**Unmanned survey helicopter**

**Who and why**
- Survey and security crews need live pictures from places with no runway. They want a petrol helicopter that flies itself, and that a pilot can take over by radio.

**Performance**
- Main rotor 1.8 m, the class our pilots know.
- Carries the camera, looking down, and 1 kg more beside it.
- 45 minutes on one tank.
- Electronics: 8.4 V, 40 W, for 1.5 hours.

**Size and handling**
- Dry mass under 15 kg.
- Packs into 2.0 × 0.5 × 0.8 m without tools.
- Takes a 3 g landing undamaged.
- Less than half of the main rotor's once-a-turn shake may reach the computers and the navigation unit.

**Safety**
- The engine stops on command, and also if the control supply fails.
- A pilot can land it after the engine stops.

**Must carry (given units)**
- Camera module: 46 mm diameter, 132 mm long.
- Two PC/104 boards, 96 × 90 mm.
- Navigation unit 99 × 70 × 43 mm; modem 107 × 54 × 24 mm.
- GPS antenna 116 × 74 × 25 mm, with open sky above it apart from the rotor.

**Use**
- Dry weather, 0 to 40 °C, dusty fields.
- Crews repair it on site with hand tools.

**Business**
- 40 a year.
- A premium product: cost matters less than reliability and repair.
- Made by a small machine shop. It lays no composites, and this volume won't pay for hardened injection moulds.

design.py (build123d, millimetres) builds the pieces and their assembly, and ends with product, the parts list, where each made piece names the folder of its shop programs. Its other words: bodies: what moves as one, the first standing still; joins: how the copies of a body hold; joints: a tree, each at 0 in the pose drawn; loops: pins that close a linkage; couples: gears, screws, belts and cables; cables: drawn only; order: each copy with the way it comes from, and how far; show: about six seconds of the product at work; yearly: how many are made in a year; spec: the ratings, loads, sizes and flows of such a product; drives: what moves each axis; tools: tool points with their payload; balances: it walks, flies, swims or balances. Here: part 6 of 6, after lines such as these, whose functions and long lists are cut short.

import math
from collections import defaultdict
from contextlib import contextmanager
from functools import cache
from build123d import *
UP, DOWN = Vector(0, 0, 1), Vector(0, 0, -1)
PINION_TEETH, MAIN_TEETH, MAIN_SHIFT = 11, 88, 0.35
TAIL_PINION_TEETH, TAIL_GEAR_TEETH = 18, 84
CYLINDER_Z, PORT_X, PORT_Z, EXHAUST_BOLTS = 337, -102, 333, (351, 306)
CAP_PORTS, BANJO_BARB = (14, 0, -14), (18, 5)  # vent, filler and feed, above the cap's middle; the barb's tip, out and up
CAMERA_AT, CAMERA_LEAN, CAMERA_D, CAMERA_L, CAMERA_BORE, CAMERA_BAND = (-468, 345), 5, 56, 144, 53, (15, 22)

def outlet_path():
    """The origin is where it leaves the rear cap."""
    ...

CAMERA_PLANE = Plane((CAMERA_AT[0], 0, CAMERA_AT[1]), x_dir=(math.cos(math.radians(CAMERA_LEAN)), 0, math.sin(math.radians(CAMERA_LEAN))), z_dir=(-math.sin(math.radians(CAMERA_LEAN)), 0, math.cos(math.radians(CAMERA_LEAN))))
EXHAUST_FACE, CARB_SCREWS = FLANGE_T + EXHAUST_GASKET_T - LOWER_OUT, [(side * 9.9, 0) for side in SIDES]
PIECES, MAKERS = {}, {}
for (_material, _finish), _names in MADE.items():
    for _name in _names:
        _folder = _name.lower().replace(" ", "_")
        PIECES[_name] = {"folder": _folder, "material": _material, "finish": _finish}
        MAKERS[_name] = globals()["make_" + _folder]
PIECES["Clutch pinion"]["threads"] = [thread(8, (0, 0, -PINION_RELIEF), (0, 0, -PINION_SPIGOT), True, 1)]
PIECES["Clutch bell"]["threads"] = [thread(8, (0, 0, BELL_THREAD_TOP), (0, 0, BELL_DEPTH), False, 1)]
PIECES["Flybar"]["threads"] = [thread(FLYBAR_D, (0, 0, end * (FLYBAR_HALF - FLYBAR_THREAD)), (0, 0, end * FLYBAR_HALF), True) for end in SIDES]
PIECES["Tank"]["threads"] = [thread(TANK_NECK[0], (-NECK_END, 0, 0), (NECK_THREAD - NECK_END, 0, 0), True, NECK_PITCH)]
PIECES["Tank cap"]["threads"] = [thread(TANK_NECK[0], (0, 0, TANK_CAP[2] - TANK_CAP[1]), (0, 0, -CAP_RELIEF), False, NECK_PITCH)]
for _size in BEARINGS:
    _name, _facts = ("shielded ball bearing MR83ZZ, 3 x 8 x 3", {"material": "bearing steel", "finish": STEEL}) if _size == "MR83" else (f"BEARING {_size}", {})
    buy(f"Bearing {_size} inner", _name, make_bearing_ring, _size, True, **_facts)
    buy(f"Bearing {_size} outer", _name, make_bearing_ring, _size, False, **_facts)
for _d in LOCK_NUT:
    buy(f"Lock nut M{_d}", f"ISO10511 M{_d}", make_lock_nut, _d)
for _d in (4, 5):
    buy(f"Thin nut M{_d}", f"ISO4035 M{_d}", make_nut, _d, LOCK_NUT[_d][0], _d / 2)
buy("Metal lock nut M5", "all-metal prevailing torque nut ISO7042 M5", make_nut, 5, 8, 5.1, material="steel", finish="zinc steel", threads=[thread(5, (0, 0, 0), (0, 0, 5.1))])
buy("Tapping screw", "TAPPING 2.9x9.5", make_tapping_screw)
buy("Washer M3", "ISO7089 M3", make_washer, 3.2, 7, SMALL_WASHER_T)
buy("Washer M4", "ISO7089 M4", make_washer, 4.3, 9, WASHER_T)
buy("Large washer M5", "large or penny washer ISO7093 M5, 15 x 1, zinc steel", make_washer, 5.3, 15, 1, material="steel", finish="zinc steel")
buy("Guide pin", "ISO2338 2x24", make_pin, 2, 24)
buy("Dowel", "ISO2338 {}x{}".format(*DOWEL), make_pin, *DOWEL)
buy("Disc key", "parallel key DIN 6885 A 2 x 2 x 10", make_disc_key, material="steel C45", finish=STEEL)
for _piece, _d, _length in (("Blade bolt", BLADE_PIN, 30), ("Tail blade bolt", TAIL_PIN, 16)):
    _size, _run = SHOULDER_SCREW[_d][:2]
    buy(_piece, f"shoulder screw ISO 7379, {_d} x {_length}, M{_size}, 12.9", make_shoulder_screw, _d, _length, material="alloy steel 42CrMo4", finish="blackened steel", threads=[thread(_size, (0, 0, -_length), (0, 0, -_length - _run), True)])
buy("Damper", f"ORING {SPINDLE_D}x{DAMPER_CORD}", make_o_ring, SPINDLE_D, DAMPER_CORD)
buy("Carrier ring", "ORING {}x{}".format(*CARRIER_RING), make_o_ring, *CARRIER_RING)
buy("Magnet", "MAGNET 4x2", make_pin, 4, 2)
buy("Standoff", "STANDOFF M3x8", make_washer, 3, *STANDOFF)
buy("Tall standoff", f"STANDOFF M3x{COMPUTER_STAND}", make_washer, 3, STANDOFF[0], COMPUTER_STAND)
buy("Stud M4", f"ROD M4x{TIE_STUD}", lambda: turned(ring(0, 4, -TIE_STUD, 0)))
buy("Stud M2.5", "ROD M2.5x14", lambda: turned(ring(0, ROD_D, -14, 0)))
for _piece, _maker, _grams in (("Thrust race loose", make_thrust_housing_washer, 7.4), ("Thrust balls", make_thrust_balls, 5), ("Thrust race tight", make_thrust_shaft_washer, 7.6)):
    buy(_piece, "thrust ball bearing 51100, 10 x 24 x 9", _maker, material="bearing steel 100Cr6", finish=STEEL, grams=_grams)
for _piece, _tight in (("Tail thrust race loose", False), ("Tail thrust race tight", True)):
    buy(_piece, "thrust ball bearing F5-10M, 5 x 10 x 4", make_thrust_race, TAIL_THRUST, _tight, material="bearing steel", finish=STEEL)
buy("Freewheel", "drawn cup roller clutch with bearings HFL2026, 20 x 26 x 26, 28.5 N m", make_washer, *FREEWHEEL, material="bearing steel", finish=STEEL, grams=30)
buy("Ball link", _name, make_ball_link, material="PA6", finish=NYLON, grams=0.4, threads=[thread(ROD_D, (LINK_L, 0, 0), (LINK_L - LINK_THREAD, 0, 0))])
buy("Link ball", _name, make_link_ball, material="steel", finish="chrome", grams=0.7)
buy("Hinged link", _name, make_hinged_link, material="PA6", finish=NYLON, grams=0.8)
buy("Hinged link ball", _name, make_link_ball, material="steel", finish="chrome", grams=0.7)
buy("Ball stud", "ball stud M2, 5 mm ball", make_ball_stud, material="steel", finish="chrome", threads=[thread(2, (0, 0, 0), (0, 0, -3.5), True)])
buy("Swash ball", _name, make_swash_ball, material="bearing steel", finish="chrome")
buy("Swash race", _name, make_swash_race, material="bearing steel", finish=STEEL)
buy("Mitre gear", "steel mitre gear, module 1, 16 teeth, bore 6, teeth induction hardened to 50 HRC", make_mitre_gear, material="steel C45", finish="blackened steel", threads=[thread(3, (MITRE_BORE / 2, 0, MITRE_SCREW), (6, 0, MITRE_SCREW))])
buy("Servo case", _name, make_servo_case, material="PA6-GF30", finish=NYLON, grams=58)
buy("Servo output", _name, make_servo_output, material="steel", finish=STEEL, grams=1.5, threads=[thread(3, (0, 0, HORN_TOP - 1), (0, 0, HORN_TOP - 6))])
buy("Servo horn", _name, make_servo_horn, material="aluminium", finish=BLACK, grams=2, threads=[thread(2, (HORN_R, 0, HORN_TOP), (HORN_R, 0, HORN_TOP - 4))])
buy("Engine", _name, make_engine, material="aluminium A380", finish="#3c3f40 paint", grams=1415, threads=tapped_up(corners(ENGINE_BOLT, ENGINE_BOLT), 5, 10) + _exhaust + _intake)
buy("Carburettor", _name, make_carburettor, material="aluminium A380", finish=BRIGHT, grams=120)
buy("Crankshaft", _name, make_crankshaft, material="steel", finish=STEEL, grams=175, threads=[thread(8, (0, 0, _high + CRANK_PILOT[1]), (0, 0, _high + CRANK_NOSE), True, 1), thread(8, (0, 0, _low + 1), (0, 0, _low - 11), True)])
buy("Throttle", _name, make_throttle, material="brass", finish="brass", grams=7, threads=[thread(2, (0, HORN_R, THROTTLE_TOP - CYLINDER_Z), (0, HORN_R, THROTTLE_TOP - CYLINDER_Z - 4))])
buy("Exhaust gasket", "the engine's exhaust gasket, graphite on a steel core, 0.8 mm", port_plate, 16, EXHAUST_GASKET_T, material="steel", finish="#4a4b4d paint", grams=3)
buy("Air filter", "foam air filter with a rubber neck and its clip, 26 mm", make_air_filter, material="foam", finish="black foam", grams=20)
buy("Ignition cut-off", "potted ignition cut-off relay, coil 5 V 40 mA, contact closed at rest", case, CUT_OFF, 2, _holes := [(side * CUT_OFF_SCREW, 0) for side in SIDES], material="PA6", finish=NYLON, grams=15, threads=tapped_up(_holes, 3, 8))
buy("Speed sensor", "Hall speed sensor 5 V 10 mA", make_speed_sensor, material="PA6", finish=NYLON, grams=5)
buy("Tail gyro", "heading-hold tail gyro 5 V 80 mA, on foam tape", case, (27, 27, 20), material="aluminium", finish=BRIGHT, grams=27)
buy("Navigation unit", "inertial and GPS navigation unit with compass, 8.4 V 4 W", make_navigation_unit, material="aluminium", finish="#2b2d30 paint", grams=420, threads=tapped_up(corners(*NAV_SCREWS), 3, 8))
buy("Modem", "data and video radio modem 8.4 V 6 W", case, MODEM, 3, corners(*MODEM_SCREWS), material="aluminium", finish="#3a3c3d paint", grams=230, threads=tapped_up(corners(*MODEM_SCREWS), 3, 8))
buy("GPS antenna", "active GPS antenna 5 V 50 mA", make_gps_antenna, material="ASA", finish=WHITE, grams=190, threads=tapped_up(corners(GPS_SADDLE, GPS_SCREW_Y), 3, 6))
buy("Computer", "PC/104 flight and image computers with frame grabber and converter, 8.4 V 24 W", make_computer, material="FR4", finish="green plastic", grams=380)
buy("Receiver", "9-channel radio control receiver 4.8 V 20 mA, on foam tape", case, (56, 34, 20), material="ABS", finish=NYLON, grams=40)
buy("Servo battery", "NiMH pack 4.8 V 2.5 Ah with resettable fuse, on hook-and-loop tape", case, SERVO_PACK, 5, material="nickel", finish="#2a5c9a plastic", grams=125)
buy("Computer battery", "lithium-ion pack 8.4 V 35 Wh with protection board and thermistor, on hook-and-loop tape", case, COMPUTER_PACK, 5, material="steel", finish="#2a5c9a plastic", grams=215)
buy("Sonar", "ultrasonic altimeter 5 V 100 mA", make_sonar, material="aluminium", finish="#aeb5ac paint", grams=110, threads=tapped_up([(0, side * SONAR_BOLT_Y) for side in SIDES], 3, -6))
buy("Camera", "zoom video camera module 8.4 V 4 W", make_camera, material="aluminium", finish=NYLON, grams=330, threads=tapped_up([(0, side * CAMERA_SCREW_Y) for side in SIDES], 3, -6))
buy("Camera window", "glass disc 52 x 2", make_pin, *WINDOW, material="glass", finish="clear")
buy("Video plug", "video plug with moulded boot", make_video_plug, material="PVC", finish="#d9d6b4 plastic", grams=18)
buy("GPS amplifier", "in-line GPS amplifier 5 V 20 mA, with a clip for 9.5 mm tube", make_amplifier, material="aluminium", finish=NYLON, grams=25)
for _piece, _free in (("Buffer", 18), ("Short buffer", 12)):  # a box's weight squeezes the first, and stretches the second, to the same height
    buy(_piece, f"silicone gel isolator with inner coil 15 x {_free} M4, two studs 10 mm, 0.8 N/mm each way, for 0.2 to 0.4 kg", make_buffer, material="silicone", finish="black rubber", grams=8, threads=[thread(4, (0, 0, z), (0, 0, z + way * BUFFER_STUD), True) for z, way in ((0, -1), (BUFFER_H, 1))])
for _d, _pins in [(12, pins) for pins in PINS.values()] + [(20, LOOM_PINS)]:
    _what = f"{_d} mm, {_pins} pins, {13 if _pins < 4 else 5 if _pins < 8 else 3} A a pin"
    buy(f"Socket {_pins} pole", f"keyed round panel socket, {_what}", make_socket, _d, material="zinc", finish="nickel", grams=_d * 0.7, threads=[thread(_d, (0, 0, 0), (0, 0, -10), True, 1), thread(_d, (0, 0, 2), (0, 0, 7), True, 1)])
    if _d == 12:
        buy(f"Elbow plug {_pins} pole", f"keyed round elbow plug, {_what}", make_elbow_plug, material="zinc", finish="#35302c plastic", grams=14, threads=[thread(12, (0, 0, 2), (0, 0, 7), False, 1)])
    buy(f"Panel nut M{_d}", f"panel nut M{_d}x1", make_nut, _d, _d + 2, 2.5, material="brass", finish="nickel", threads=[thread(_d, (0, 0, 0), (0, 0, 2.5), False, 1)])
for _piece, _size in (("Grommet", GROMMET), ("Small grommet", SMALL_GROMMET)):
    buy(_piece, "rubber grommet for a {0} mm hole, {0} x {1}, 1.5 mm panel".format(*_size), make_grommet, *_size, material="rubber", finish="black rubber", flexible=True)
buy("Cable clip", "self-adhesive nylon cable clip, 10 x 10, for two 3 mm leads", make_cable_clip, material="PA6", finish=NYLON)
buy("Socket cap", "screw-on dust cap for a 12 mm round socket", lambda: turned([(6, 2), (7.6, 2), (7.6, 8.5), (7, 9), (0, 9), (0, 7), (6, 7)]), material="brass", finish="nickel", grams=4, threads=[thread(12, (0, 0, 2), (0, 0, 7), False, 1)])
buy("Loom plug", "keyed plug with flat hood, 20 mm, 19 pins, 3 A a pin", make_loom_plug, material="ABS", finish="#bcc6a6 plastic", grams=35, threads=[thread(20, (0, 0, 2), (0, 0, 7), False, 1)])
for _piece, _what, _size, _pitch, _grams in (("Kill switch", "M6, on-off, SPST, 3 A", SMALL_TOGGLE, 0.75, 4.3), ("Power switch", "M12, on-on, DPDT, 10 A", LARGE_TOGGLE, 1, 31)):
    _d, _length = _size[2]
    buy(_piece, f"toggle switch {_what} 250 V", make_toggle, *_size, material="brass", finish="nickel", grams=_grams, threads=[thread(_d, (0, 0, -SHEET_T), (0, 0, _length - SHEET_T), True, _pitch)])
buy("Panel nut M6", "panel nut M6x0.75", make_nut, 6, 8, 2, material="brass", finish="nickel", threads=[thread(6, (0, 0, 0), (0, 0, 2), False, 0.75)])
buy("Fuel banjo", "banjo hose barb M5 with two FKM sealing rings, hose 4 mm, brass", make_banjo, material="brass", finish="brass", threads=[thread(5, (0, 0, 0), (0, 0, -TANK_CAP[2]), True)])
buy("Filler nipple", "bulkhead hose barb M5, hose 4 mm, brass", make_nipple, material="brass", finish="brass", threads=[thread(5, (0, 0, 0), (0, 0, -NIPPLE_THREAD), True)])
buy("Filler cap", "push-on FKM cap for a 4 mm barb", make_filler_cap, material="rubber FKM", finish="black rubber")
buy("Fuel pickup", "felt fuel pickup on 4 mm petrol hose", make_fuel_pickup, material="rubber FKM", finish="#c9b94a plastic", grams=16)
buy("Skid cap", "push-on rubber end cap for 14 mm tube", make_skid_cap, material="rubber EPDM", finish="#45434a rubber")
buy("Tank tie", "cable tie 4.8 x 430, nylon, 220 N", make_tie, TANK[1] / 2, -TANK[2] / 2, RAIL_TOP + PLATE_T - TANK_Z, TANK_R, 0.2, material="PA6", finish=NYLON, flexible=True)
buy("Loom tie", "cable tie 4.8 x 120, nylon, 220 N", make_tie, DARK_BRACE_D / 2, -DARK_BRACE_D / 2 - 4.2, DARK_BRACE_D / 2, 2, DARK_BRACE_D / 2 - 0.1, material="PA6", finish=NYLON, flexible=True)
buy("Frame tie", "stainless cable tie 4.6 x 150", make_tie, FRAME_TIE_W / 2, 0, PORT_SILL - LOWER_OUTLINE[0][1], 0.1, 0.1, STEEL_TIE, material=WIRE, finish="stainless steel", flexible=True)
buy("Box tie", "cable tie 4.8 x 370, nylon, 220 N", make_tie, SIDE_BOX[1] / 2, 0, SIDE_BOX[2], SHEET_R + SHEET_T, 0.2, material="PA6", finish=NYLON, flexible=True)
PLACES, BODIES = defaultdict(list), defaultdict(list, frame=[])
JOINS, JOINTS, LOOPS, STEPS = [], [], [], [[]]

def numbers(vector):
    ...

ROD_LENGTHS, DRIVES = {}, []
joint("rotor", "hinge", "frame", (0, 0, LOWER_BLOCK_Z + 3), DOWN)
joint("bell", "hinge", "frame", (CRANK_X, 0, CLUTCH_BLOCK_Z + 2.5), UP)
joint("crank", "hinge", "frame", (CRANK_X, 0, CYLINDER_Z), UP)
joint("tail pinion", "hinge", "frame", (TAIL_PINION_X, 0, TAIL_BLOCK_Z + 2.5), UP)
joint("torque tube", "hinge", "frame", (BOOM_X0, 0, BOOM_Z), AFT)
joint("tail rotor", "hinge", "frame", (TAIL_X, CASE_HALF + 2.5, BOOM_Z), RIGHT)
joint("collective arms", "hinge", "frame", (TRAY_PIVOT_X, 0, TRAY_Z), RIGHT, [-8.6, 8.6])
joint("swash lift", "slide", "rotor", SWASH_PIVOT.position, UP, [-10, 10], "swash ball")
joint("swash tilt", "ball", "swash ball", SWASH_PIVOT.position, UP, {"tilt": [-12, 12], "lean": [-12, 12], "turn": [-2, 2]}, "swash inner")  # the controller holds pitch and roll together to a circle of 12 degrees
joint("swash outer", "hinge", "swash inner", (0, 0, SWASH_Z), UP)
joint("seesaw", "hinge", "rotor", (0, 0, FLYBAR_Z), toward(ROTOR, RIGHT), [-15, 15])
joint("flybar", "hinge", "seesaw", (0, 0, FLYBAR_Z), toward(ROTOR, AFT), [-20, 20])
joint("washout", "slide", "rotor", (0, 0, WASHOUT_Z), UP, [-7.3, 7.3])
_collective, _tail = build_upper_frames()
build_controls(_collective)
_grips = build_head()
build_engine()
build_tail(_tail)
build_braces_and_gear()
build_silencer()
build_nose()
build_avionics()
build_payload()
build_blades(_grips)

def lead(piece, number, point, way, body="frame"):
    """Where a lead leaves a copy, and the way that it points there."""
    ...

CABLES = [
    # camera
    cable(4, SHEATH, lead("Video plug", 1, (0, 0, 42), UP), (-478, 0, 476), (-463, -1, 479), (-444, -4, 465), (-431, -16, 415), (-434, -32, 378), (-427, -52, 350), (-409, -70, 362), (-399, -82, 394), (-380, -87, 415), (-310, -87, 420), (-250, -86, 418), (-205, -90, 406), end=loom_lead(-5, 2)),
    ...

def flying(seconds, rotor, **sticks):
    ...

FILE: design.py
product = {
    "name": "Unmanned mini helicopter",
    "yearly": 40,
    "pieces": {piece: PIECES[piece] for piece in PLACES},
    "bodies": dict(BODIES),
    "joins": JOINS,
    "joints": JOINTS,
    "loops": LOOPS,
    "couples": [
        {"follows": "bell", "drive": "rotor", "ratio": MAIN_TEETH / PINION_TEETH, "between": ["Clutch pinion-1", "Main gear-1"]},
        {"follows": "crank", "drive": "bell", "ratio": 1, "friction": True, "between": ["Clutch-1", "Clutch liner-1"]},  # a centrifugal clutch, open below 4,000 rpm
        {"follows": "tail pinion", "drive": "rotor", "ratio": TAIL_GEAR_TEETH / TAIL_PINION_TEETH, "between": ["Tail pinion-1", "Tail drive gear-1"]},
        {"follows": "torque tube", "drive": "tail pinion", "ratio": 1, "between": ["Mitre gear-2", "Mitre gear-1"]},
        {"follows": "tail rotor", "drive": "torque tube", "ratio": 1, "between": ["Mitre gear-4", "Mitre gear-3"]},
    ],
    "drives": [{"joint": "rotor", "by": ["Engine-1", "Crankshaft-1"], "rated": 11, "peak": 12.5, "speed": 9000}, *DRIVES],
    "tools": [{"on": "Camera housing-1", "at": numbers(CAMERA_PLANE.from_local_coords((0, 0, -CAMERA_L / 2))), "payload_kg": 1}],
    "balances": True,
    "cables": CABLES,
    "order": STEPS[0],
    "show": [
        flying(1, rotor=180, throttle=30),
        flying(1.2, rotor=540, throttle=30, collective=-22),
        flying(1.2, rotor=900, throttle=30, collective=-10, pitch=9, tail=-18),
        flying(1.2, rotor=1260, throttle=30, collective=-10, roll=14, tail=11),
        flying(1.4, rotor=1440, throttle=-30, collective=15),
    ],
    "spec": {
        "grams": 12400,  # dry, an estimate
        "volts": 8.4, "watts": 40, "run_hours": 1.5,  # the avionics; the tank lasts about 45 minutes
        "flows": [
            {"of": "petrol", "bar": 0.1, "in": numbers(lead("Fuel pickup", 1, (0, 0, 130), UP)[1]), "out": numbers(lead("Fuel banjo", 3, (BANJO_BARB[0] - 2, 0, BANJO_BARB[1]), UP)[1]), "bore": 1.5},
            {"of": "exhaust gas", "bar": 0.1, "in": [PORT_X, EXHAUST_FACE + 3, PORT_Z], "out": numbers(lead("Exhaust outlet", 1, outlet_path().position_at(0.97), UP)[1]), "bore": 5},
        ],
    },
}
